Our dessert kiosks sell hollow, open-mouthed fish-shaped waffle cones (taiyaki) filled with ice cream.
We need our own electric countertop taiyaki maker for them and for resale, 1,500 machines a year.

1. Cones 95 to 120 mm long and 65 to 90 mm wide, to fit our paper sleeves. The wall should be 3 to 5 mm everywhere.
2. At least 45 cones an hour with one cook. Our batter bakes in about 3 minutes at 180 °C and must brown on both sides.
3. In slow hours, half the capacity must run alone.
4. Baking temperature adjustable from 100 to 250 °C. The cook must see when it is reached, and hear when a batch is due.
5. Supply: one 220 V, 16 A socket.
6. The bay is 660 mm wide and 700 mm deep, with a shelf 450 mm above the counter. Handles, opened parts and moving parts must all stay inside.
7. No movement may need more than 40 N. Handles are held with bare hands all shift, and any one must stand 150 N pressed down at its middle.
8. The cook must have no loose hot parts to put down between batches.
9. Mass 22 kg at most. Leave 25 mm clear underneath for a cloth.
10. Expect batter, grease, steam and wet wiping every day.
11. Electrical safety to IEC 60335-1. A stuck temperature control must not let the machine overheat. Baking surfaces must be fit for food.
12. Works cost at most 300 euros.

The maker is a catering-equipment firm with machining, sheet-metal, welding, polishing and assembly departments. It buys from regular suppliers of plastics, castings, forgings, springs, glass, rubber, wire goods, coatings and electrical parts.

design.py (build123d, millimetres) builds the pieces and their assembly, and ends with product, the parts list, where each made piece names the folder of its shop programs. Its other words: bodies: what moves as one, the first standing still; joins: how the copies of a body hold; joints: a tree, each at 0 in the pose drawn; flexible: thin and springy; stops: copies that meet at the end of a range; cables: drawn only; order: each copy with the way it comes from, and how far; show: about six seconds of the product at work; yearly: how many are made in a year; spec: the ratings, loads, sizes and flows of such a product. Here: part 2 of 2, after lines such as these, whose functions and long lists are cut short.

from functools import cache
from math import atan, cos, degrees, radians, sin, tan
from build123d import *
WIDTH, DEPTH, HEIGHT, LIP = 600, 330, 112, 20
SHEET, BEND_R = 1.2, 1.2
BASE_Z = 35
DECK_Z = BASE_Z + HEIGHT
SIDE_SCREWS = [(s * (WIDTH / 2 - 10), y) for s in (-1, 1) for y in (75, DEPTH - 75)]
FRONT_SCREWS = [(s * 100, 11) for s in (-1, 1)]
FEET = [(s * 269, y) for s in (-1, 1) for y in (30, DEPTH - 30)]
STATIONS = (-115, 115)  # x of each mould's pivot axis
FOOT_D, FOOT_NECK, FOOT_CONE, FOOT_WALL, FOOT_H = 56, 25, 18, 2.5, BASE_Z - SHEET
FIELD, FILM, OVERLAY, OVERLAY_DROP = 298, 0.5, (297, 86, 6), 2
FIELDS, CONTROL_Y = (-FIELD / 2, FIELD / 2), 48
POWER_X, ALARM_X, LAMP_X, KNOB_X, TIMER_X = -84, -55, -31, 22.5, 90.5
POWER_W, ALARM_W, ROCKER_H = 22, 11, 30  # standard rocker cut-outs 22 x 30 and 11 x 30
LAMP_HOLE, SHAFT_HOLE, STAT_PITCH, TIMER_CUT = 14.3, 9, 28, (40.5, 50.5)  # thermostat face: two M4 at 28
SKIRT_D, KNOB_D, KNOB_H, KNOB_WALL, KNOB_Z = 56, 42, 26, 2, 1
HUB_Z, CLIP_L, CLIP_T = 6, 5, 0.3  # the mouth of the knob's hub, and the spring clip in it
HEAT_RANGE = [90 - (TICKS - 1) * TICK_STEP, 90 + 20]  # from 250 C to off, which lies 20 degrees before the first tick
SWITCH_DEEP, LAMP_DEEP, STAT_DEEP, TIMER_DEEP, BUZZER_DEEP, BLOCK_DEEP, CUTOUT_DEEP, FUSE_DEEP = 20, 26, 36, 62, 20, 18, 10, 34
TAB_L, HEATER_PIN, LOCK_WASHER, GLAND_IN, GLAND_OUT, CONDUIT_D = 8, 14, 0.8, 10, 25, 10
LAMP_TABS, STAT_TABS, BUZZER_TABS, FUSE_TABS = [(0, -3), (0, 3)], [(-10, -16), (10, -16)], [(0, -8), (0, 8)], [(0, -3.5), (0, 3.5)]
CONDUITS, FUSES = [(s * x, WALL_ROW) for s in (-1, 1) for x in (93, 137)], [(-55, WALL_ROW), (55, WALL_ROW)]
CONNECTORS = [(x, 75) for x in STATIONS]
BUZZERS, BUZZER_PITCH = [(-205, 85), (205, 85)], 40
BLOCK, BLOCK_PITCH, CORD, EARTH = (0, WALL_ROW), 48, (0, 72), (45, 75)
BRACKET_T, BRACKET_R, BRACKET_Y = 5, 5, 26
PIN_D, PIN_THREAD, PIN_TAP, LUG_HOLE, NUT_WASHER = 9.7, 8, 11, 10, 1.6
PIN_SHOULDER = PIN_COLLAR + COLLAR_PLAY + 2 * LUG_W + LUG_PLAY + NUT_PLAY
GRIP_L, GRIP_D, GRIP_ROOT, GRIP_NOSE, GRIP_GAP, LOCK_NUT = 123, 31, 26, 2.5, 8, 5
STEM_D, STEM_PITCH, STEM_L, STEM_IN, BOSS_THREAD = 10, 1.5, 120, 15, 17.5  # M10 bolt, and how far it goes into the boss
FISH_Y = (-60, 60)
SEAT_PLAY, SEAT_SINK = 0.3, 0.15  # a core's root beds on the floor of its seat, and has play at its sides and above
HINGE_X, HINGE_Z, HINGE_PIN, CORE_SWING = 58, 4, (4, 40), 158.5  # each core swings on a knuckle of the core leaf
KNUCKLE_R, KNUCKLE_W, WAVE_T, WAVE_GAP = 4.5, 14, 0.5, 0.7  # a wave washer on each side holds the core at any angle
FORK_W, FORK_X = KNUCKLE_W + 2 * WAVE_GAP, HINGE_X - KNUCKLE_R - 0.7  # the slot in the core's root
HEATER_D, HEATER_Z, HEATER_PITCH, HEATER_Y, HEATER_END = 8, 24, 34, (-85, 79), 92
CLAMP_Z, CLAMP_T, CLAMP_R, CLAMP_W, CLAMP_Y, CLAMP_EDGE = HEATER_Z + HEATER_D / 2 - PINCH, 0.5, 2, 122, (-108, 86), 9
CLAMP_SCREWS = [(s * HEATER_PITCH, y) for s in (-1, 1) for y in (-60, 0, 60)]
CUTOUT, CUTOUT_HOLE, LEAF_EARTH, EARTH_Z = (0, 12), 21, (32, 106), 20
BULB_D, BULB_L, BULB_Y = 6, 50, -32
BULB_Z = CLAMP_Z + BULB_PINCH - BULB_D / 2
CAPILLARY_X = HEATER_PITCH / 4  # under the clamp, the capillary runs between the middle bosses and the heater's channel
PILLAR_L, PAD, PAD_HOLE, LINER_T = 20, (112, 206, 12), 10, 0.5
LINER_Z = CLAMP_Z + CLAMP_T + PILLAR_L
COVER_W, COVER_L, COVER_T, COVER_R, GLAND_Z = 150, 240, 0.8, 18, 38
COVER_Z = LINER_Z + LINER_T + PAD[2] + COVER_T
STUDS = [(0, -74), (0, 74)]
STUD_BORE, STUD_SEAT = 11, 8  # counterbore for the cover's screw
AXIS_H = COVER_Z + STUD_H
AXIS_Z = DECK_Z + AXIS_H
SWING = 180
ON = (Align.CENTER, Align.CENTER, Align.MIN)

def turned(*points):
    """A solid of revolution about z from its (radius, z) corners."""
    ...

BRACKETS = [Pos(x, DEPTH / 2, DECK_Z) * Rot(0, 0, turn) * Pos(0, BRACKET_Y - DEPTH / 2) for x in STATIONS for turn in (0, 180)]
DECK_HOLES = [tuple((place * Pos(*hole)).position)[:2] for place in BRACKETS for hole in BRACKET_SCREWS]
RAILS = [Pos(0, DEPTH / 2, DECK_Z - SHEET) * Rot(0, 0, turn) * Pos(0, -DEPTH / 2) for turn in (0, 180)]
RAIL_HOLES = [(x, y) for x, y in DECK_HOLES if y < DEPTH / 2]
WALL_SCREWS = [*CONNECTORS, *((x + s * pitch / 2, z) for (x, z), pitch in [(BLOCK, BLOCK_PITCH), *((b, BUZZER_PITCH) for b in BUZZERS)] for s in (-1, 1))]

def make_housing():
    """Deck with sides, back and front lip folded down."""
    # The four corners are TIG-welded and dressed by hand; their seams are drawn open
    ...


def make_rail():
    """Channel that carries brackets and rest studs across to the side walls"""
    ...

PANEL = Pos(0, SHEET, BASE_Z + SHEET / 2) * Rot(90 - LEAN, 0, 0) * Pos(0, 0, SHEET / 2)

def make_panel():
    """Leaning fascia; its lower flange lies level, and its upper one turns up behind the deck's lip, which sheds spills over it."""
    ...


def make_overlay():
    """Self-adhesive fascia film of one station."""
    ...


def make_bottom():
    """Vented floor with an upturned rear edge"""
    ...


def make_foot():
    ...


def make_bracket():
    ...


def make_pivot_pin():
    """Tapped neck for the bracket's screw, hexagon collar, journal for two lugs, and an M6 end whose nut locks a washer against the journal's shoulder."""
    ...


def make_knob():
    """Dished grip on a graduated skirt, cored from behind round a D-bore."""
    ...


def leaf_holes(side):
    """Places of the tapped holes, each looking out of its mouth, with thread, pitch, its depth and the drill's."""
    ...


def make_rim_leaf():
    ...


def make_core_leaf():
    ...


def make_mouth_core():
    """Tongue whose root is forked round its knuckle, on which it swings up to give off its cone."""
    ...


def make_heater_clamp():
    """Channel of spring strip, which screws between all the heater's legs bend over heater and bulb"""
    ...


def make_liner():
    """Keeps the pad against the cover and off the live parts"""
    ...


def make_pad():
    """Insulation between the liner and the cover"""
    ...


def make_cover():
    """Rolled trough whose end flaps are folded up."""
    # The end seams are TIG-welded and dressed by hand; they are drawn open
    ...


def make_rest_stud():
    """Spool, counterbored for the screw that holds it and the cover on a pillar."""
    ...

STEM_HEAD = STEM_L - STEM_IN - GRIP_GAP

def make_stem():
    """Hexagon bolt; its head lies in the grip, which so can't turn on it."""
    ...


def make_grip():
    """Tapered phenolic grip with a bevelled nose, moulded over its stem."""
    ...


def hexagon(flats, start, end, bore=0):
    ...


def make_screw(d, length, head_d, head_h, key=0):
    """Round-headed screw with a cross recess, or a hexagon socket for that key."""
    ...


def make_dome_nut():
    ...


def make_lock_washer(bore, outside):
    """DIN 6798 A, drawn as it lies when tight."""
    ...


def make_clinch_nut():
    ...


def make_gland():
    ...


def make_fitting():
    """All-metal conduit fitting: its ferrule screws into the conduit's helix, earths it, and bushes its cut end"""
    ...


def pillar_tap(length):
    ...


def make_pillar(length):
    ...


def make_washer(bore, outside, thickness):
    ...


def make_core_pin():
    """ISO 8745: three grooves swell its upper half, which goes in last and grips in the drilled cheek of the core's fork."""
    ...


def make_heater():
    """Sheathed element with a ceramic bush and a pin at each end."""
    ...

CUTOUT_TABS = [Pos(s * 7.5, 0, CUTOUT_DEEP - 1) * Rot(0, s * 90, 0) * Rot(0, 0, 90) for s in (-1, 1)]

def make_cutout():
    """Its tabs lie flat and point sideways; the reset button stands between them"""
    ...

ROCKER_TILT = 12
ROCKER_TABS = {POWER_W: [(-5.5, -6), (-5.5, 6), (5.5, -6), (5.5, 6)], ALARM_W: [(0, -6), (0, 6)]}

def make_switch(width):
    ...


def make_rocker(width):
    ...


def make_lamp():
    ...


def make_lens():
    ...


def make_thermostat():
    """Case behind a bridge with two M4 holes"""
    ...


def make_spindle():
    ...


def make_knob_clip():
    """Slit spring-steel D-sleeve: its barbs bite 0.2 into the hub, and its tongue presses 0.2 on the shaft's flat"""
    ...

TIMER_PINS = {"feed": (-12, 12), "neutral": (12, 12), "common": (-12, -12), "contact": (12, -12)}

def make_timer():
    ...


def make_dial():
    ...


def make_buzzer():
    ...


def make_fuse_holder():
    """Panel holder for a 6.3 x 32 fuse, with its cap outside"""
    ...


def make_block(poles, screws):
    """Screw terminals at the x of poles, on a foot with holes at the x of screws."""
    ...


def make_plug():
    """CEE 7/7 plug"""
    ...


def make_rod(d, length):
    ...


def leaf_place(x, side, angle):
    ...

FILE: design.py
def behind(leaf, x, y, depth):
    """A place behind a leaf's face, looking away from it."""
    return leaf * Pos(x, y, -depth) * Rot(0, 180, 0)

def on_wall(x, z, inside=True):
    """A place on the back wall, looking away from it."""
    return Pos(x, DEPTH - SHEET * inside, z) * Rot(90 if inside else -90, 0, 0)


def controls(x):
    return [PANEL * Pos(field + x, CONTROL_Y, FILM) for field in FIELDS]


FLIP = Rot(180, 0, 0)
SIDES = (-1, 1, -1, 1)
LEAVES = [leaf_place(STATIONS[0], -1, 0), leaf_place(STATIONS[0], 1, -SWING), leaf_place(STATIONS[1], -1, 0), leaf_place(STATIONS[1], 1, 0)]
CORES = [leaf * Pos(0, y, -SEAT_SINK) * Rot(0, 0, 180) for leaf in LEAVES[::2] for y in FISH_Y]
HINGES = [core * Pos(HINGE_X, 0, HINGE_Z) * Rot(-90, 0, 0) for core in CORES]
BOSSES = [leaf * leaf_holes(side)[0][0] for leaf, side in zip(LEAVES, SIDES)]
PIVOTS = [place * Pos(0, BRACKET_T, AXIS_H) * Rot(-90, 0, 0) for place in BRACKETS]
LEAF_GLANDS = [leaf * Pos(0, COVER_L / 2, -GLAND_Z) * Rot(-90, 0, 0) for leaf in LEAVES]
LEAF_EARTHS = [behind(leaf, side * LEAF_EARTH[0], LEAF_EARTH[1], EARTH_Z) for leaf, side in zip(LEAVES, SIDES)]
BASE_GLANDS, CORD_GLAND = [on_wall(*p, inside=False) for p in CONDUITS], on_wall(*CORD, inside=False)
STATS = [place * Pos(0, 0, -FILM - SHEET) for place in controls(KNOB_X)]
BLOCK_POLES, CONNECTOR_POLES = (-12, 0, 12), (-13, 13)
PLUG = Pos(-60, DEPTH + 110, 18) * Rot(0, 90, 0)
CLINCH = [*(rail * Pos(*p, -SHEET) * FLIP for rail in RAILS for p in RAIL_HOLES), *(Pos(*p, BASE_Z + SHEET) for p in (*SIDE_SCREWS, *FRONT_SCREWS))]
BODIES = ["left core leaf", "left rim leaf", "right core leaf", "right rim leaf"]
NAMES = ("left", "right")


def spot(place, x=0, y=0, z=0):
    return [round(v, 3) for v in (place * Pos(x, y, z)).position]


def way(place, x=0, y=0, z=1):
    return [round(v, 5) for v in (place * Pos(x, y, z)).position - place.position]


# ---------------------------------------------------------------- wiring

LIVE, NEUTRAL, GROUND = "brown rubber", "blue rubber", "green rubber"  # 1.5 mm2 wire in glass-braided insulation, with crimped tabs and rings
LEAF_LEAD = 2.1  # to and in the leaves: 0.75 mm2 nickel-plated wire in mica and glass braid, for 450 C
# Each conduit is 320 long or more, and needs 270 with its leaf upright; it is wound steel strip of 8 bore, in which the leads lie slack in a glass sleeve of 5.2 outside, drawn as a plain grey tube
LOOPS = [[(-170, 385, 208), (-105, 420, 218), (-62, 420, 178)], [(-190, 395, 283), (-163, 450, 250), (-185, 425, 185)], [(23, 420, 182), (50, 480, 148), (88, 440, 112)], [(207, 420, 182), (180, 480, 148), (142, 440, 112)]]


def tip(body, place, x, y, z, leaving=1):
    """A cable's point, where it runs along the place's z (1) or against it (-1)."""
    return [body, spot(place, x, y, z), way(place, z=leaving)]


def lead(finish, start, end, d=2.5):
    """A wire between two terminals, each given as body, place, x, y, z and the way that it faces."""
    return {"d": d, "finish": finish, "through": [tip(*start), tip(*end[:5], -end[5])]}


def conduit(k, x=0, y=0):
    """The run from a leaf's gland, round its loop, to the gland in the back wall."""
    points = [spot(LEAF_GLANDS[k], z=GLAND_OUT), *LOOPS[k], spot(BASE_GLANDS[k], z=GLAND_OUT)]
    bends = [[BODIES[k] if i == 0 else "frame", list(p), list((Vector(after) - Vector(before)).normalized())] for i, (before, p, after) in enumerate(zip(points, points[1:], points[2:]))]
    return [*(tip(BODIES[k], LEAF_GLANDS[k], x, y, z) for z in (-GLAND_IN, GLAND_OUT)), *bends, *(tip("frame", BASE_GLANDS[k], x, y, z, -1) for z in (GLAND_OUT, -GLAND_IN))]


def wiring():
    """Each station's live runs through its fuse, rocker, thermostat and each leaf's cut-out to the heaters; the narrow rocker feeds the timer, and its contact the buzzer."""
    block = lambda pole, y=5: ("frame", on_wall(*BLOCK), BLOCK_POLES[pole], y, BLOCK_DEEP - 4, 1)
    under = lambda place, places, deep: [("frame", place, *p, -deep - TAB_L, -1) for p in places]
    stud, gland = ("frame", on_wall(*EARTH), 0, 0, 9, 1), CORD_GLAND
    cables = [{"d": 9, "finish": "black rubber", "through": [tip("frame", PLUG, 0, 0, 55), tip("frame", gland, 0, 0, GLAND_OUT, -1), tip("frame", gland, 0, 0, -12, -1)]}]  # 1.5 m of 3 x 1.5 mm2 cord, drawn short
    cables += [lead(colour, ("frame", gland, 0, 0, -12, -1), end) for colour, end in ((LIVE, block(0, -5)), (NEUTRAL, block(1, -5)), (GROUND, block(2, -5)))]
    cables += [lead(GROUND, block(2), stud)]
    for i in (0, 1):
        power, alarm = under(controls(POWER_X)[i], ROCKER_TABS[POWER_W], SWITCH_DEEP), under(controls(ALARM_X)[i], ROCKER_TABS[ALARM_W], SWITCH_DEEP)
        lamp, stat = under(controls(LAMP_X)[i], LAMP_TABS, LAMP_DEEP), under(STATS[i], STAT_TABS, STAT_DEEP)
        fuse = under(on_wall(*FUSES[i], inside=False), FUSE_TABS, FUSE_DEEP)
        timer = dict(zip(TIMER_PINS, under(controls(TIMER_X)[i], TIMER_PINS.values(), TIMER_DEEP)))
        buzzer = [("frame", on_wall(*BUZZERS[i]), *p, BUZZER_DEEP + TAB_L, 1) for p in BUZZER_TABS]
        feed, out = ([("frame", on_wall(*CONNECTORS[i]), x, y, BLOCK_DEEP - 4, 1) for x in CONNECTOR_POLES] for y in (-5, 5))
        cables += [lead(LIVE, *ends) for ends in ((block(0), fuse[0]), (fuse[1], power[0]), (power[1], stat[0]), (stat[1], feed[0]), (stat[1], lamp[0]), (power[1], alarm[0]), (alarm[1], timer["feed"]), (alarm[1], timer["common"]), (timer["contact"], buzzer[0]))]
        cables += [lead(NEUTRAL, *ends) for ends in ((block(1), power[2]), (power[3], feed[1]), (power[3], lamp[1]), (power[3], timer["neutral"]), (timer["neutral"], buzzer[1]))]
        for k in (2 * i, 2 * i + 1):
            body, leaf = BODIES[k], LEAVES[k]
            heater = [(body, behind(leaf, 1.5 * s * HEATER_PITCH, HEATER_END + HEATER_PIN - 2, HEATER_Z), 0, 0, 1.5, 1) for s in (-1, 1)]
            cutout = [(body, behind(leaf, *CUTOUT, CLAMP_Z) * place, 0, 0, TAB_L, 1) for place in CUTOUT_TABS]
            earth = (body, LEAF_EARTHS[k], 0, 0, LOCK_WASHER + 3, 1)
            cables += [{"d": CONDUIT_D, "finish": "grey plastic", "through": conduit(k)[1:-1]}, lead(LIVE, cutout[1], heater[0], LEAF_LEAD)]
            past_pillar = (body, leaf * Pos(15, STUDS[1][1], -GLAND_Z) * Rot(-90, 0, 0), 0, 0, 0)
            for colour, start, end, shift in ((LIVE, [cutout[0], past_pillar], out[0], (-2, 0)), (NEUTRAL, [heater[1]], out[1], (2, 0)), (GROUND, [earth], stud, (0, 2))):
                cables += [{"d": LEAF_LEAD, "finish": colour, "through": [*(tip(*point) for point in start), *conduit(k, *shift), tip(*end[:5], -1)]}]
        run = [(0, BULB_Y + BULB_L / 2, BULB_Z, 0), (CAPILLARY_X, CUTOUT[1], HEATER_Z, 0), (CAPILLARY_X, STUDS[1][1], HEATER_Z, 0), (CAPILLARY_X / 2, CLAMP_Y[1] + 2, CLAMP_Z, 45)]  # x, y, depth, rise
        from_bulb = [tip(BODIES[2 * i], behind(LEAVES[2 * i], *p) * Rot(rise - 90, 0, 0), 0, 0, 0) for *p, rise in run]
        # In the conduit the stainless capillary is coiled round the leads' sleeve, 80 turns of 6.5 at a pitch of 4, so that it flexes as a spring; it is drawn uncoiled
        cables += [{"d": 0.9, "finish": "stainless steel", "through": [*from_bulb, *conduit(2 * i, 0, -2), tip("frame", STATS[i], 0, 10, -STAT_DEEP)]}]
    return cables


# ---------------------------------------------------------------- order of assembly

def some(name, first, count=1):
    """Copies of a piece; first counts from 0."""
    return [f"{name}-{first + n + 1}" for n in range(count)]


def put(copies, direction=None, travel=30):
    return {"put": copies, "from": direction, "travel": travel} if direction else {"put": copies}


def leaf_steps(k):
    back, front, rear = way(LEAVES[k], z=-1), [0, -1, 0], [0, 1, 0]
    return [put(some("Core leaf" if SIDES[k] < 0 else "Rim leaf", k // 2)), put(some("Heater", k) + some("Bulb", k // 2, SIDES[k] < 0), back),
            put(some("Heater clamp", k) + some("Toothed washer", k), back), put(some("Clamp screw", 6 * k, 6) + some("Leaf earth screw", k), back), put(some("Cut-out", k), back),
            put(some("Pillar", 2 * k, 2), back), put(some("Liner", k), back), put(some("Liner pillar", 2 * k, 2), back), put(some("Insulating pad", k), back),
            {"group": f"cover {k}", "steps": [put(some("Cover", k)), put(some("Leaf gland", k), rear), put(some("Leaf gland nut", k), front)]}, put([f"@cover {k}"], back, 70),
            *(put(some(name, 2 * k, 2), back) for name in ("Rest stud", "Stud washer", "Stud screw")),
            {"group": f"handle {k}", "steps": [put(some("Stem", k)), put(some("Grip", k), front, GRIP_L), put(some("Stem nut", k), rear)]},  # the grip is moulded on
            put([f"@handle {k}"], front)]


def core_steps(k):
    return [put(some("Mouth core", k), [0, 0, 1]), put(some("Core washer", 2 * k, 2), [0, 0, 1]), put(some("Core pin", k), [0, 1 if k % 2 else -1, 0], 60)]


def mould_steps(i):
    face = way(LEAVES[2 * i])
    return [{"group": BODIES[2 * i], "steps": leaf_steps(2 * i)}, put(["@" + BODIES[2 * i]]), *core_steps(2 * i), *core_steps(2 * i + 1),
            {"group": BODIES[2 * i + 1], "steps": leaf_steps(2 * i + 1)}, put(["@" + BODIES[2 * i + 1]], face, 120),
            *(step for n, s in ((2 * i, 1), (2 * i + 1, -1)) for step in (put(some("Pivot pin", n), [0, -s, 0], 60), put(some("Nut washer", n), [0, s, 0], 15), put(some("Dome nut", n), [0, s, 0], 15)))]


def assembly_steps():
    up, down, front, rear, out, inward = [0, 0, 1], [0, 0, -1], [0, -1, 0], [0, 1, 0], way(PANEL), way(PANEL, z=-1)
    steps = [put(["Housing-1"]), put(some("Clinch nut", 16, 4), up, 10), put(["Earth stud-1"], rear)]
    for i in (1, 0):
        steps += [{"group": f"rail {i}", "steps": [put(some("Deck rail", i)), put(some("Clinch nut", 8 * i, 8), down, 10)]}, {"put": [f"@rail {i}"], "path": [[0, 0, -30], [0, -DEPTH, 0]]}]
    steps += [{"group": "fascia", "steps": [put(["Control panel-1"]), put(some("Clinch nut", 20, 2), up, 10)]}, {"put": ["@fascia"], "path": [[0, 0, -15], [0, -40, 0]]},
              put(some("Overlay", 0, 2), out), put(some("Bracket", 0, 4), up), put(some("Bracket screw", 0, 16), up)]
    for i in (0, 1):
        steps += [put(some(fixed, i) + some(moving, i), out, 80) for fixed, moving in (("Power switch", "Power rocker"), ("Alarm switch", "Alarm rocker"), ("Lamp", "Lamp lens"), ("Timer", "Timer dial"))]
        steps += [put(some("Lamp nut", i), inward, 40), {"put": some("Thermostat", i) + some("Spindle", i), "path": [way(PANEL, z=-40), [0, 0, -120]]}, put(some("Thermostat screw", 2 * i, 2), out),
                  {"group": f"knob {i}", "steps": [put(some("Knob", i)), put(some("Knob clip", i), inward, 15)]}, put([f"@knob {i}"], out)]
    steps += [put([*some("Base gland", 0, 4), "Cord gland-1"], rear), put(some("Base gland nut", 0, 5), front), put(["Terminal block-1", *some("Connector", 0, 2), *some("Buzzer", 0, 2)], front),
              put(some("Fuse holder", 0, 2), rear, 50), put(some("Fuse holder nut", 0, 2), front, 50),
              put(some("Wall screw", 0, 8), rear), put([*some("Wall nut", 0, 8), "Toothed washer-5"], front), put(["Earth nut-1"], front), put(["Earth nut-2"], front)]
    for i, name in enumerate(NAMES):
        steps += [{"group": f"{name} mould", "steps": mould_steps(i)}, put([f"@{name} mould"], up, 120)]
        steps += [put(some(piece, n), side) for n, side in ((2 * i, front), (2 * i + 1, rear)) for piece in ("Pivot washer", "Pivot screw")]
    return steps + [{"group": "floor", "steps": [put(["Bottom panel-1"]), put(some("Foot", 0, 4), down), put(some("Foot screw", 0, 4), down, 50), put(some("Foot nut", 0, 4), up)]},
                    put(["@floor"], down, 60), put(some("Bottom screw", 0, 6), down), put(["Plug-1"], up)]

# ---------------------------------------------------------------- motion

def bodies():
    groups = {"frame": ["Housing-1"]}
    for k, body in enumerate(BODIES):
        groups[body] = some("Core leaf" if SIDES[k] < 0 else "Rim leaf", k // 2) + some("Bulb", k // 2, SIDES[k] < 0)
        groups[body] += [f"{name}-{k + 1}" for name in ("Heater", "Heater clamp", "Toothed washer", "Leaf earth screw", "Cut-out", "Liner", "Insulating pad", "Cover", "Leaf gland", "Leaf gland nut", "Stem", "Stem nut", "Grip")]
        groups[body] += [copy for name in ("Pillar", "Liner pillar", "Rest stud", "Stud washer", "Stud screw") for copy in some(name, 2 * k, 2)] + some("Clamp screw", 6 * k, 6)
        groups[BODIES[k // 2 * 2]] += some("Core washer", 2 * k, 2)
        groups[f"core {k + 1}"] = some("Mouth core", k) + some("Core pin", k)
    for i, name in enumerate(NAMES):
        groups |= {f"{name} knob": some("Knob", i) + some("Knob clip", i) + some("Spindle", i), f"{name} dial": some("Timer dial", i), f"{name} power": some("Power rocker", i), f"{name} alarm": some("Alarm rocker", i)}
    return groups

def joints():
    """The stations share the middle of the deck: the left one opens or turns over while the right one lies shut on the right."""
    clear, listed = {"right lid": -SWING, "right flip": SWING}, []
    hinge = lambda name, on, moves, at, axis, span, **more: {"name": name, "type": "hinge", "on": on, "moves": moves, "at": at, "axis": axis, "range": span, **more}
    for i, name in enumerate(NAMES):
        core, rim, pivot = BODIES[2 * i], BODIES[2 * i + 1], ([STATIONS[i], DEPTH / 2, AXIS_Z], [0, 1, 0])
        listed += [hinge(f"{name} flip", "frame", core, *pivot, [0, SWING], holds_by="hand", after={"right lid": -SWING} if i else clear),
                   hinge(f"{name} lid", core, rim, *pivot, [-SWING, 0] if i else [0, SWING], holds_by="hand", after={} if i else clear),
                   hinge(f"{name} heat", "frame", f"{name} knob", spot(STATS[i]), way(PANEL), HEAT_RANGE, holds_by=some("Thermostat", i) + some("Spindle", i)),
                   hinge(f"{name} time", "frame", f"{name} dial", spot(controls(TIMER_X)[i]), way(PANEL), [-150, 150], holds_by=some("Timer", i) + some("Timer dial", i))]
        listed += [hinge(f"{name} {part.lower()}", "frame", f"{name} {part.lower()}", spot(controls(x)[i]), [1, 0, 0], [-2 * ROCKER_TILT, 0], holds_by=some(f"{part} switch", i) + some(f"{part} rocker", i))
                   for part, x in (("Power", POWER_X), ("Alarm", ALARM_X))]
        listed += [hinge(f"lift {k + 1}", core, f"core {k + 1}", spot(HINGES[k]), way(HINGES[k]), [0, CORE_SWING], holds_by=some("Core washer", 2 * k) + some("Mouth core", k),
                         after={} if i else {**clear, "left lid": SWING}) for k in (2 * i, 2 * i + 1)]
    return listed


def made(folder, material, finish, **more):
    return {"folder": folder, "material": material, "finish": finish, **more}


def thread(male, d, pitch, start, end, place=Pos()):
    return {"male": male, "d": d, "pitch": pitch, "from": spot(place, z=start), "to": spot(place, z=end)}


def leaf_threads(side):
    return [thread(False, d, pitch, 0, -depth, place) for place, d, pitch, depth, _ in leaf_holes(side)]


def unit(name, finish, material, grams, *threads):
    return {"bought": name, "finish": finish, "material": material, "grams": grams, "threads": list(threads)}


def standard(name, material=None):
    return {"bought": name, "finish": BRIGHT, "material": material or STEEL}


STEEL, BAR, HARD, SPRING = "stainless steel 304", "stainless steel 303", "stainless steel 420", "stainless spring steel 301"
BRIGHT, NON_STICK = "stainless steel", "#2c2c31 paint"  # sol-gel ceramic non-stick for 400 C; threads, bores, hinge cheeks and the back under the cover are masked
THERMOSTAT, TIMER, LAMP = "capillary thermostat 50-250 C 250 V 16 A, stainless capillary 0.9 x 2300", "on-delay timer 220 V 0-5 min", "amber neon indicator lamp 220 V 0.3 W"
POWER, ALARM = "two-pole rocker switch 250 V 16 A", "single-pole rocker switch 250 V 16 A"
FITTING = unit("all-metal conduit fitting M16 with ferrule, for 10 mm flexible steel conduit", "nickel", "brass", 30, thread(True, 16, 1.5, 0, -GLAND_IN))

if __name__ == "__main__":
    screw, nut, fitting, gland_nut = make_screw(4, 8, 8, 3.1), hexagon(7, 0, 3.2, 4), make_fitting(), hexagon(24, 0, 8, 16)
    core_leaf, rim_leaf, mouth_core, heater, clamp, pad, cover, stud = make_core_leaf(), make_rim_leaf(), make_mouth_core(), make_heater(), make_heater_clamp(), make_pad(), make_cover(), make_rest_stud()
    overlay, foot, bracket, pin, knob, grip, pillar, cutout = make_overlay(), make_foot(), make_bracket(), make_pivot_pin(), make_knob(), make_grip(), make_pillar(PILLAR_L), make_cutout()
    clinch, washer, button, long_screw, timer = make_clinch_nut(), make_lock_washer(4.3, 8), make_screw(4, 10, 7.6, 2.2, 2.5), make_screw(4, 12, 8, 3.1), make_timer()
    assembly = Compound(children=[
        make_housing(),  # Housing-1
        *[place * make_rail() for place in RAILS],  # Deck rail
        PANEL * make_panel(),  # Control panel-1
        *[PANEL * Pos(x, CONTROL_Y) * overlay for x in FIELDS],  # Overlay
        Pos(0, 0, FOOT_H) * make_bottom(),  # Bottom panel-1
        *[place * clinch for place in CLINCH],  # Clinch nut
        *[Pos(*p, FOOT_H) * FLIP * screw for p in (*SIDE_SCREWS, *FRONT_SCREWS)],  # Bottom screw
        *[Pos(*p) * foot for p in FEET],  # Foot
        *[Pos(*p, FOOT_H - 3) * FLIP * make_screw(8, 16, 13, 8, 6) for p in FEET],  # Foot screw
        *[Pos(*p, BASE_Z) * (hexagon(13, 0, 6.8, 8) + turned((4, 6.8), (6.1, 6.8), (5.2, 9.2), (4, 9.2))) for p in FEET],  # Foot nut
        *[place * bracket for place in BRACKETS],  # Bracket
        *[Pos(*p, DECK_Z + BRACKET_T) * button for p in DECK_HOLES],  # Bracket screw
        *[place * pin for place in PIVOTS],  # Pivot pin
        *[place * Pos(0, 0, -BRACKET_T) * FLIP * make_lock_washer(6.4, 11) for place in PIVOTS],  # Pivot washer
        *[place * Pos(0, 0, -BRACKET_T - LOCK_WASHER) * FLIP * make_screw(6, 12, 10.5, 3.3, 4) for place in PIVOTS],  # Pivot screw
        *[place * Pos(0, 0, PIN_SHOULDER) * make_washer(6.4, 12, NUT_WASHER) for place in PIVOTS],  # Nut washer
        *[place * Pos(0, 0, PIN_SHOULDER + NUT_WASHER) * make_dome_nut() for place in PIVOTS],  # Dome nut
        *[leaf * core_leaf for leaf in LEAVES[::2]],  # Core leaf
        *[leaf * rim_leaf for leaf in LEAVES[1::2]],  # Rim leaf
        *[place * mouth_core for place in CORES],  # Mouth core
        *[place * Rot(180 * (k % 2), 0, 0) * make_core_pin() for k, place in enumerate(HINGES)],  # Core pin
        *[place * Rot(turn, 0, 0) * Pos(0, 0, FORK_W / 2 - WAVE_T) * make_washer(4.3, 9, WAVE_T) for place in HINGES for turn in (0, 180)],  # Core washer
        *[leaf * Pos(0, 0, -HEATER_Z) * heater for leaf in LEAVES],  # Heater
        *[leaf * Pos(0, BULB_Y - BULB_L / 2, -BULB_Z) * Rot(90, 0, 0) * make_rod(BULB_D, BULB_L) for leaf in LEAVES[::2]],  # Bulb
        *[behind(leaf, 0, 0, CLAMP_Z) * clamp for leaf in LEAVES],  # Heater clamp
        *[behind(leaf, *p, CLAMP_Z + CLAMP_T) * screw for leaf in LEAVES for p in CLAMP_SCREWS],  # Clamp screw
        *[behind(leaf, *CUTOUT, CLAMP_Z) * cutout for leaf in LEAVES],  # Cut-out
        *[place * washer for place in (*LEAF_EARTHS, on_wall(*EARTH))],  # Toothed washer
        *[place * Pos(0, 0, LOCK_WASHER) * screw for place in LEAF_EARTHS],  # Leaf earth screw
        *[behind(leaf, *p, CLAMP_Z + CLAMP_T) * pillar for leaf in LEAVES for p in STUDS],  # Pillar
        *[behind(leaf, 0, 0, LINER_Z) * make_liner() for leaf in LEAVES],  # Liner
        *[behind(leaf, *p, LINER_Z + LINER_T) * make_pillar(PAD[2]) for leaf in LEAVES for p in STUDS],  # Liner pillar
        *[leaf * Pos(0, 0, COVER_T - COVER_Z) * pad for leaf in LEAVES],  # Insulating pad
        *[leaf * Pos(0, 0, -COVER_Z) * cover for leaf in LEAVES],  # Cover
        *[behind(leaf, *p, COVER_Z) * stud for leaf in LEAVES for p in STUDS],  # Rest stud
        *[behind(leaf, *p, COVER_Z + STUD_SEAT) * make_lock_washer(5.3, 10) for leaf in LEAVES for p in STUDS],  # Stud washer
        *[behind(leaf, *p, COVER_Z + STUD_SEAT + LOCK_WASHER) * make_screw(5, 16, 8.5, 5, 4) for leaf in LEAVES for p in STUDS],  # Stud screw
        *[place * fitting for place in LEAF_GLANDS],  # Leaf gland
        *[place * Pos(0, 0, -COVER_T) * FLIP * gland_nut for place in LEAF_GLANDS],  # Leaf gland nut
        *[place * Pos(0, 0, GRIP_GAP + STEM_HEAD) * make_stem() for place in BOSSES],  # Stem
        *[place * hexagon(16, 0, LOCK_NUT, STEM_D) for place in BOSSES],  # Stem nut
        *[place * Pos(0, 0, GRIP_GAP) * grip for place in BOSSES],  # Grip
        *[place * make_switch(POWER_W) for place in controls(POWER_X)],  # Power switch
        *[place * Rot(ROCKER_TILT, 0, 0) * make_rocker(POWER_W) for place in controls(POWER_X)],  # Power rocker
        *[place * make_switch(ALARM_W) for place in controls(ALARM_X)],  # Alarm switch
        *[place * Rot(ROCKER_TILT, 0, 0) * make_rocker(ALARM_W) for place in controls(ALARM_X)],  # Alarm rocker
        *[place * make_lamp() for place in controls(LAMP_X)],  # Lamp
        *[place * make_lens() for place in controls(LAMP_X)],  # Lamp lens
        *[place * Pos(0, 0, -FILM - SHEET) * FLIP * hexagon(21, 0, 7, 14) for place in controls(LAMP_X)],  # Lamp nut
        *[place * make_thermostat() for place in STATS],  # Thermostat
        *[place * make_spindle() for place in STATS],  # Spindle
        *[place * Pos(s * STAT_PITCH / 2, 0) * screw for place in controls(KNOB_X) for s in (-1, 1)],  # Thermostat screw
        *[place * Pos(0, 0, KNOB_Z) * knob for place in controls(KNOB_X)],  # Knob
        *[place * Pos(0, 0, KNOB_Z + HUB_Z) * make_knob_clip() for place in controls(KNOB_X)],  # Knob clip
        *[place * timer for place in controls(TIMER_X)],  # Timer
        *[place * Pos(0, 0, 2.1) * make_dial() for place in controls(TIMER_X)],  # Timer dial
        *[place * fitting for place in BASE_GLANDS],  # Base gland
        CORD_GLAND * make_gland(),  # Cord gland-1
        *[place * Pos(0, 0, -SHEET) * FLIP * gland_nut for place in (*BASE_GLANDS, CORD_GLAND)],  # Base gland nut
        *[on_wall(*p, inside=False) * make_fuse_holder() for p in FUSES],  # Fuse holder
        *[on_wall(*p) * hexagon(18, 0, 6, 12) for p in FUSES],  # Fuse holder nut
        on_wall(*BLOCK) * make_block(BLOCK_POLES, (-BLOCK_PITCH / 2, BLOCK_PITCH / 2)),  # Terminal block-1
        *[on_wall(*p) * make_block(CONNECTOR_POLES, (0,)) for p in CONNECTORS],  # Connector
        *[on_wall(*p) * make_buzzer() for p in BUZZERS],  # Buzzer
        *[on_wall(*p, inside=False) * long_screw for p in WALL_SCREWS],  # Wall screw
        *[on_wall(*p) * Pos(0, 0, 4) * nut for p in WALL_SCREWS],  # Wall nut
        on_wall(*EARTH) * Pos(0, 0, -SHEET) * Cylinder(2, 16, align=ON),  # Earth stud-1
        *[on_wall(*EARTH) * Pos(0, 0, LOCK_WASHER + z) * nut for z in (0, 3.2)],  # Earth nut
        PLUG * make_plug(),  # Plug-1
    ])

product = {
    "name": "Twin open-mouth taiyaki maker",
    "yearly": 1500,
    "pieces": {
        "Housing": made("housing", STEEL, BRIGHT), "Control panel": made("control_panel", STEEL, BRIGHT), "Bottom panel": made("bottom_panel", STEEL, BRIGHT),
        "Overlay": made("overlay", "PC V0", "#a6202c plastic"),  # clear flame-retardant film, printed red from behind
        "Deck rail": made("deck_rail", STEEL, BRIGHT), "Foot": made("foot", "zinc", "chrome"), "Knob": made("knob", "PC-ABS V0", "#202024 plastic"),
        "Bracket": made("bracket", STEEL, BRIGHT), "Pivot pin": made("pivot_pin", BAR, BRIGHT, threads=[thread(False, 6, 1, 0, PIN_TAP), thread(True, 6, 1, PIN_SHOULDER, PIN_SHOULDER + PIN_THREAD)]),
        "Core leaf": made("core_leaf", "aluminium A380", NON_STICK, threads=leaf_threads(-1)), "Rim leaf": made("rim_leaf", "aluminium A380", NON_STICK, threads=leaf_threads(1)),
        "Mouth core": made("mouth_core", "aluminium A356", NON_STICK),
        "Heater clamp": made("heater_clamp", SPRING, BRIGHT, flexible=True),  # drawn flat where it bends over heater and bulb
        "Insulating pad": made("insulating_pad", "felt", "white felt"),  # mineral-fibre felt for 650 C
        "Cover": made("cover", STEEL, BRIGHT), "Liner": made("liner", STEEL, BRIGHT), "Rest stud": made("rest_stud", BAR, BRIGHT), "Grip": made("grip", "bakelite", "#141416 plastic"),  # mineral-filled phenolic for 220 C
        "Clinch nut": standard("CLINCH M4", HARD), "Earth stud": standard("STUD M4x16", HARD),  # hardened, to clinch in stainless sheet
        "Stem": standard(f"ISO4017 M{STEM_D}x{STEM_L}"), "Stud screw": standard("ISO4762 M5x16"), "Nut washer": standard("ISO7089 M6"),
        "Core pin": unit("half-length taper-grooved pin ISO 8745 4 x 40", BRIGHT, BAR, 4), "Core washer": standard("DIN137 M4", SPRING),
        **{name: standard("ISO7045 M4x8") for name in ("Bottom screw", "Clamp screw", "Leaf earth screw", "Thermostat screw")},
        "Wall screw": standard("ISO7045 M4x12"), "Bracket screw": standard("ISO7380 M4x10"), "Pivot screw": standard("ISO7380 M6x12"), "Foot screw": standard("ISO4762 M8x16"),
        "Wall nut": standard("ISO4032 M4"), "Earth nut": standard("ISO4032 M4"), "Foot nut": standard("ISO7040 M8"), "Stem nut": standard(f"ISO4035 M{STEM_D}"), "Dome nut": standard("DIN1587 M6"),
        "Lamp nut": standard("ISO4035 M14x1"), "Leaf gland nut": standard("ISO4035 M16x1.5"), "Base gland nut": standard("ISO4035 M16x1.5"), "Leaf gland": FITTING, "Base gland": FITTING,
        "Cord gland": {"bought": "GLAND M16", "finish": "nickel", "material": "brass"},
        **{name: unit(f"hexagon pillar M5 x {length}, male and female", BRIGHT, STEEL, grams, thread(True, 5, 0.8, 0, -8), thread(False, 5, 0.8, length, length - pillar_tap(length)))
           for name, length, grams in (("Pillar", PILLAR_L, 8), ("Liner pillar", PAD[2], 5))},
        "Toothed washer": unit("toothed lock washer DIN 6798 A4", BRIGHT, STEEL, 0.2), "Stud washer": unit("toothed lock washer DIN 6798 A5", BRIGHT, STEEL, 0.3), "Pivot washer": unit("toothed lock washer DIN 6798 A6", BRIGHT, STEEL, 0.4),
        "Heater": unit("tubular heater 220 V 800 W", BRIGHT, STEEL, 190),
        "Cut-out": unit("ceramic manual-reset thermal cut-out 300 C 250 V 16 A", "white ceramic", "ceramic", 10, thread(True, 4, 0.7, 0, -8)),
        "Thermostat": unit(THERMOSTAT, "zinc steel", "steel", 80, *(thread(False, 4, 0.7, 0, -8, Pos(s * STAT_PITCH / 2, 0)) for s in (-1, 1))),
        "Spindle": unit(THERMOSTAT, "brass", "brass", 8), "Knob clip": unit("knob spring clip for a 6 mm D-shaft", "blackened steel", "spring steel", 0.3) | {"flexible": True},
        "Bulb": unit("sensing probe 6 x 50 on the capillary", BRIGHT, STEEL, 10),  # one unit with its thermostat, listed apart because it moves with the leaf
        "Power switch": unit(POWER, "#3a2a30 plastic", "PA6", 12), "Power rocker": unit(POWER, "#e01820 plastic", "PC", 3),
        "Alarm switch": unit(ALARM, "#3a2a30 plastic", "PA6", 7), "Alarm rocker": unit(ALARM, "#e01820 plastic", "PC", 2),
        "Lamp": unit(LAMP, "chrome", "PC", 8, thread(True, 14, 1, 0, -LAMP_DEEP)), "Lamp lens": unit(LAMP, "#f07818 plastic", "PC", 1),
        "Timer": unit(TIMER, "#d2bc9e plastic", "ABS V0", 110), "Timer dial": unit(TIMER, "clear", "PC", 6),
        "Fuse holder": unit("panel fuse holder 250 V 16 A with fuse 6.3 x 32 T 10 A", "black plastic", "bakelite", 10, thread(True, 12, 1, 0, -11)), "Fuse holder nut": standard("ISO4035 M12x1"),
        "Buzzer": unit("buzzer 220 V 2 W", "black plastic", "ABS V0", 25), "Terminal block": unit("three-way terminal block 250 V 25 A", "black plastic", "bakelite", 35),
        "Connector": unit("two-way porcelain terminal block 250 V 16 A", "white ceramic", "ceramic", 25), "Plug": unit("earthed mains plug CEE 7/7 250 V 16 A", "black plastic", "PVC", 50),
    },
    "bodies": bodies(),
    "joins": [
        ["Control panel-1", "Housing-1", "weld"],  # spot welds through the side flanges
        *([rail, "Housing-1", "weld"] for rail in some("Deck rail", 0, 2)),  # spot welds through the web
        ["Earth stud-1", "Housing-1", "press"],
        *([copy, sheet, "press"] for sheet, first, count in (("Deck rail-1", 0, 8), ("Deck rail-2", 8, 8), ("Housing-1", 16, 4), ("Control panel-1", 20, 2)) for copy in some("Clinch nut", first, count)),
        *([f"{name}-{i}", "Control panel-1", how] for i in (1, 2) for name, how in (("Overlay", "glue"), ("Power switch", "snap"), ("Alarm switch", "snap"), ("Timer", "snap"))),
        *([f"Knob clip-{i}", f"{name}-{i}", how] for i in (1, 2) for name, how in (("Knob", "press"), ("Spindle", "clamp"))),  # in the knob it is the barbs that hold
        *([f"Grip-{k}", f"Stem-{k}", "overmould"] for k in (1, 2, 3, 4)),
        *([f"Core pin-{k}", f"Mouth core-{k}", "press"] for k in (1, 2, 3, 4)),
    ],
    "joints": joints(),

    "stops": [{"joint": joint, "at": at, "between": pair} for joint, at, pair in (
        ("left flip", 0, ["Rest stud-1", "Housing-1"]), ("left flip", SWING, ["Rest stud-3", "Housing-1"]), ("left lid", 0, ["Rim leaf-1", "Core leaf-1"]), ("left lid", SWING, ["Rest stud-3", "Housing-1"]),
        ("right flip", 0, ["Rest stud-5", "Housing-1"]), ("right flip", SWING, ["Rest stud-7", "Housing-1"]), ("right lid", -SWING, ["Rim leaf-2", "Core leaf-2"]), ("right lid", 0, ["Rest stud-7", "Housing-1"]),
        *((f"lift {k + 1}", at, [f"Mouth core-{k + 1}", f"Core leaf-{k // 2 + 1}"]) for k in range(4) for at in (0, CORE_SWING)))],
    "cables": wiring(),
    "order": assembly_steps(),  # leaves out the wiring: each bulb and its leads are drawn through fittings and conduit together, before the clamp goes on

    "show": [
        {"move": {"left power": -2 * ROCKER_TILT, "right power": -2 * ROCKER_TILT, "left heat": -50, "right heat": -50}, "seconds": 0.5}, {"light": True, "seconds": 0.3},
        {"move": {"right lid": -SWING}, "seconds": 1.2}, {"move": {"right flip": SWING, "right alarm": -2 * ROCKER_TILT, "right time": -60}, "seconds": 1.4},
        {"move": {"left lid": SWING}, "seconds": 1.4}, {"move": {"lift 1": 110, "lift 2": 110}, "seconds": 1.2},
    ],
    "spec": {"size": [WIDTH, None, None], "volts": 220, "watts": 3200, "hot": {copy: 400 for copy in some("Heater", 0, 4)},
             "loads": [{"on": grip, "newtons": 150, "way": [0, 0, -1]} for grip in ("Grip-3", "Grip-4")]},
}
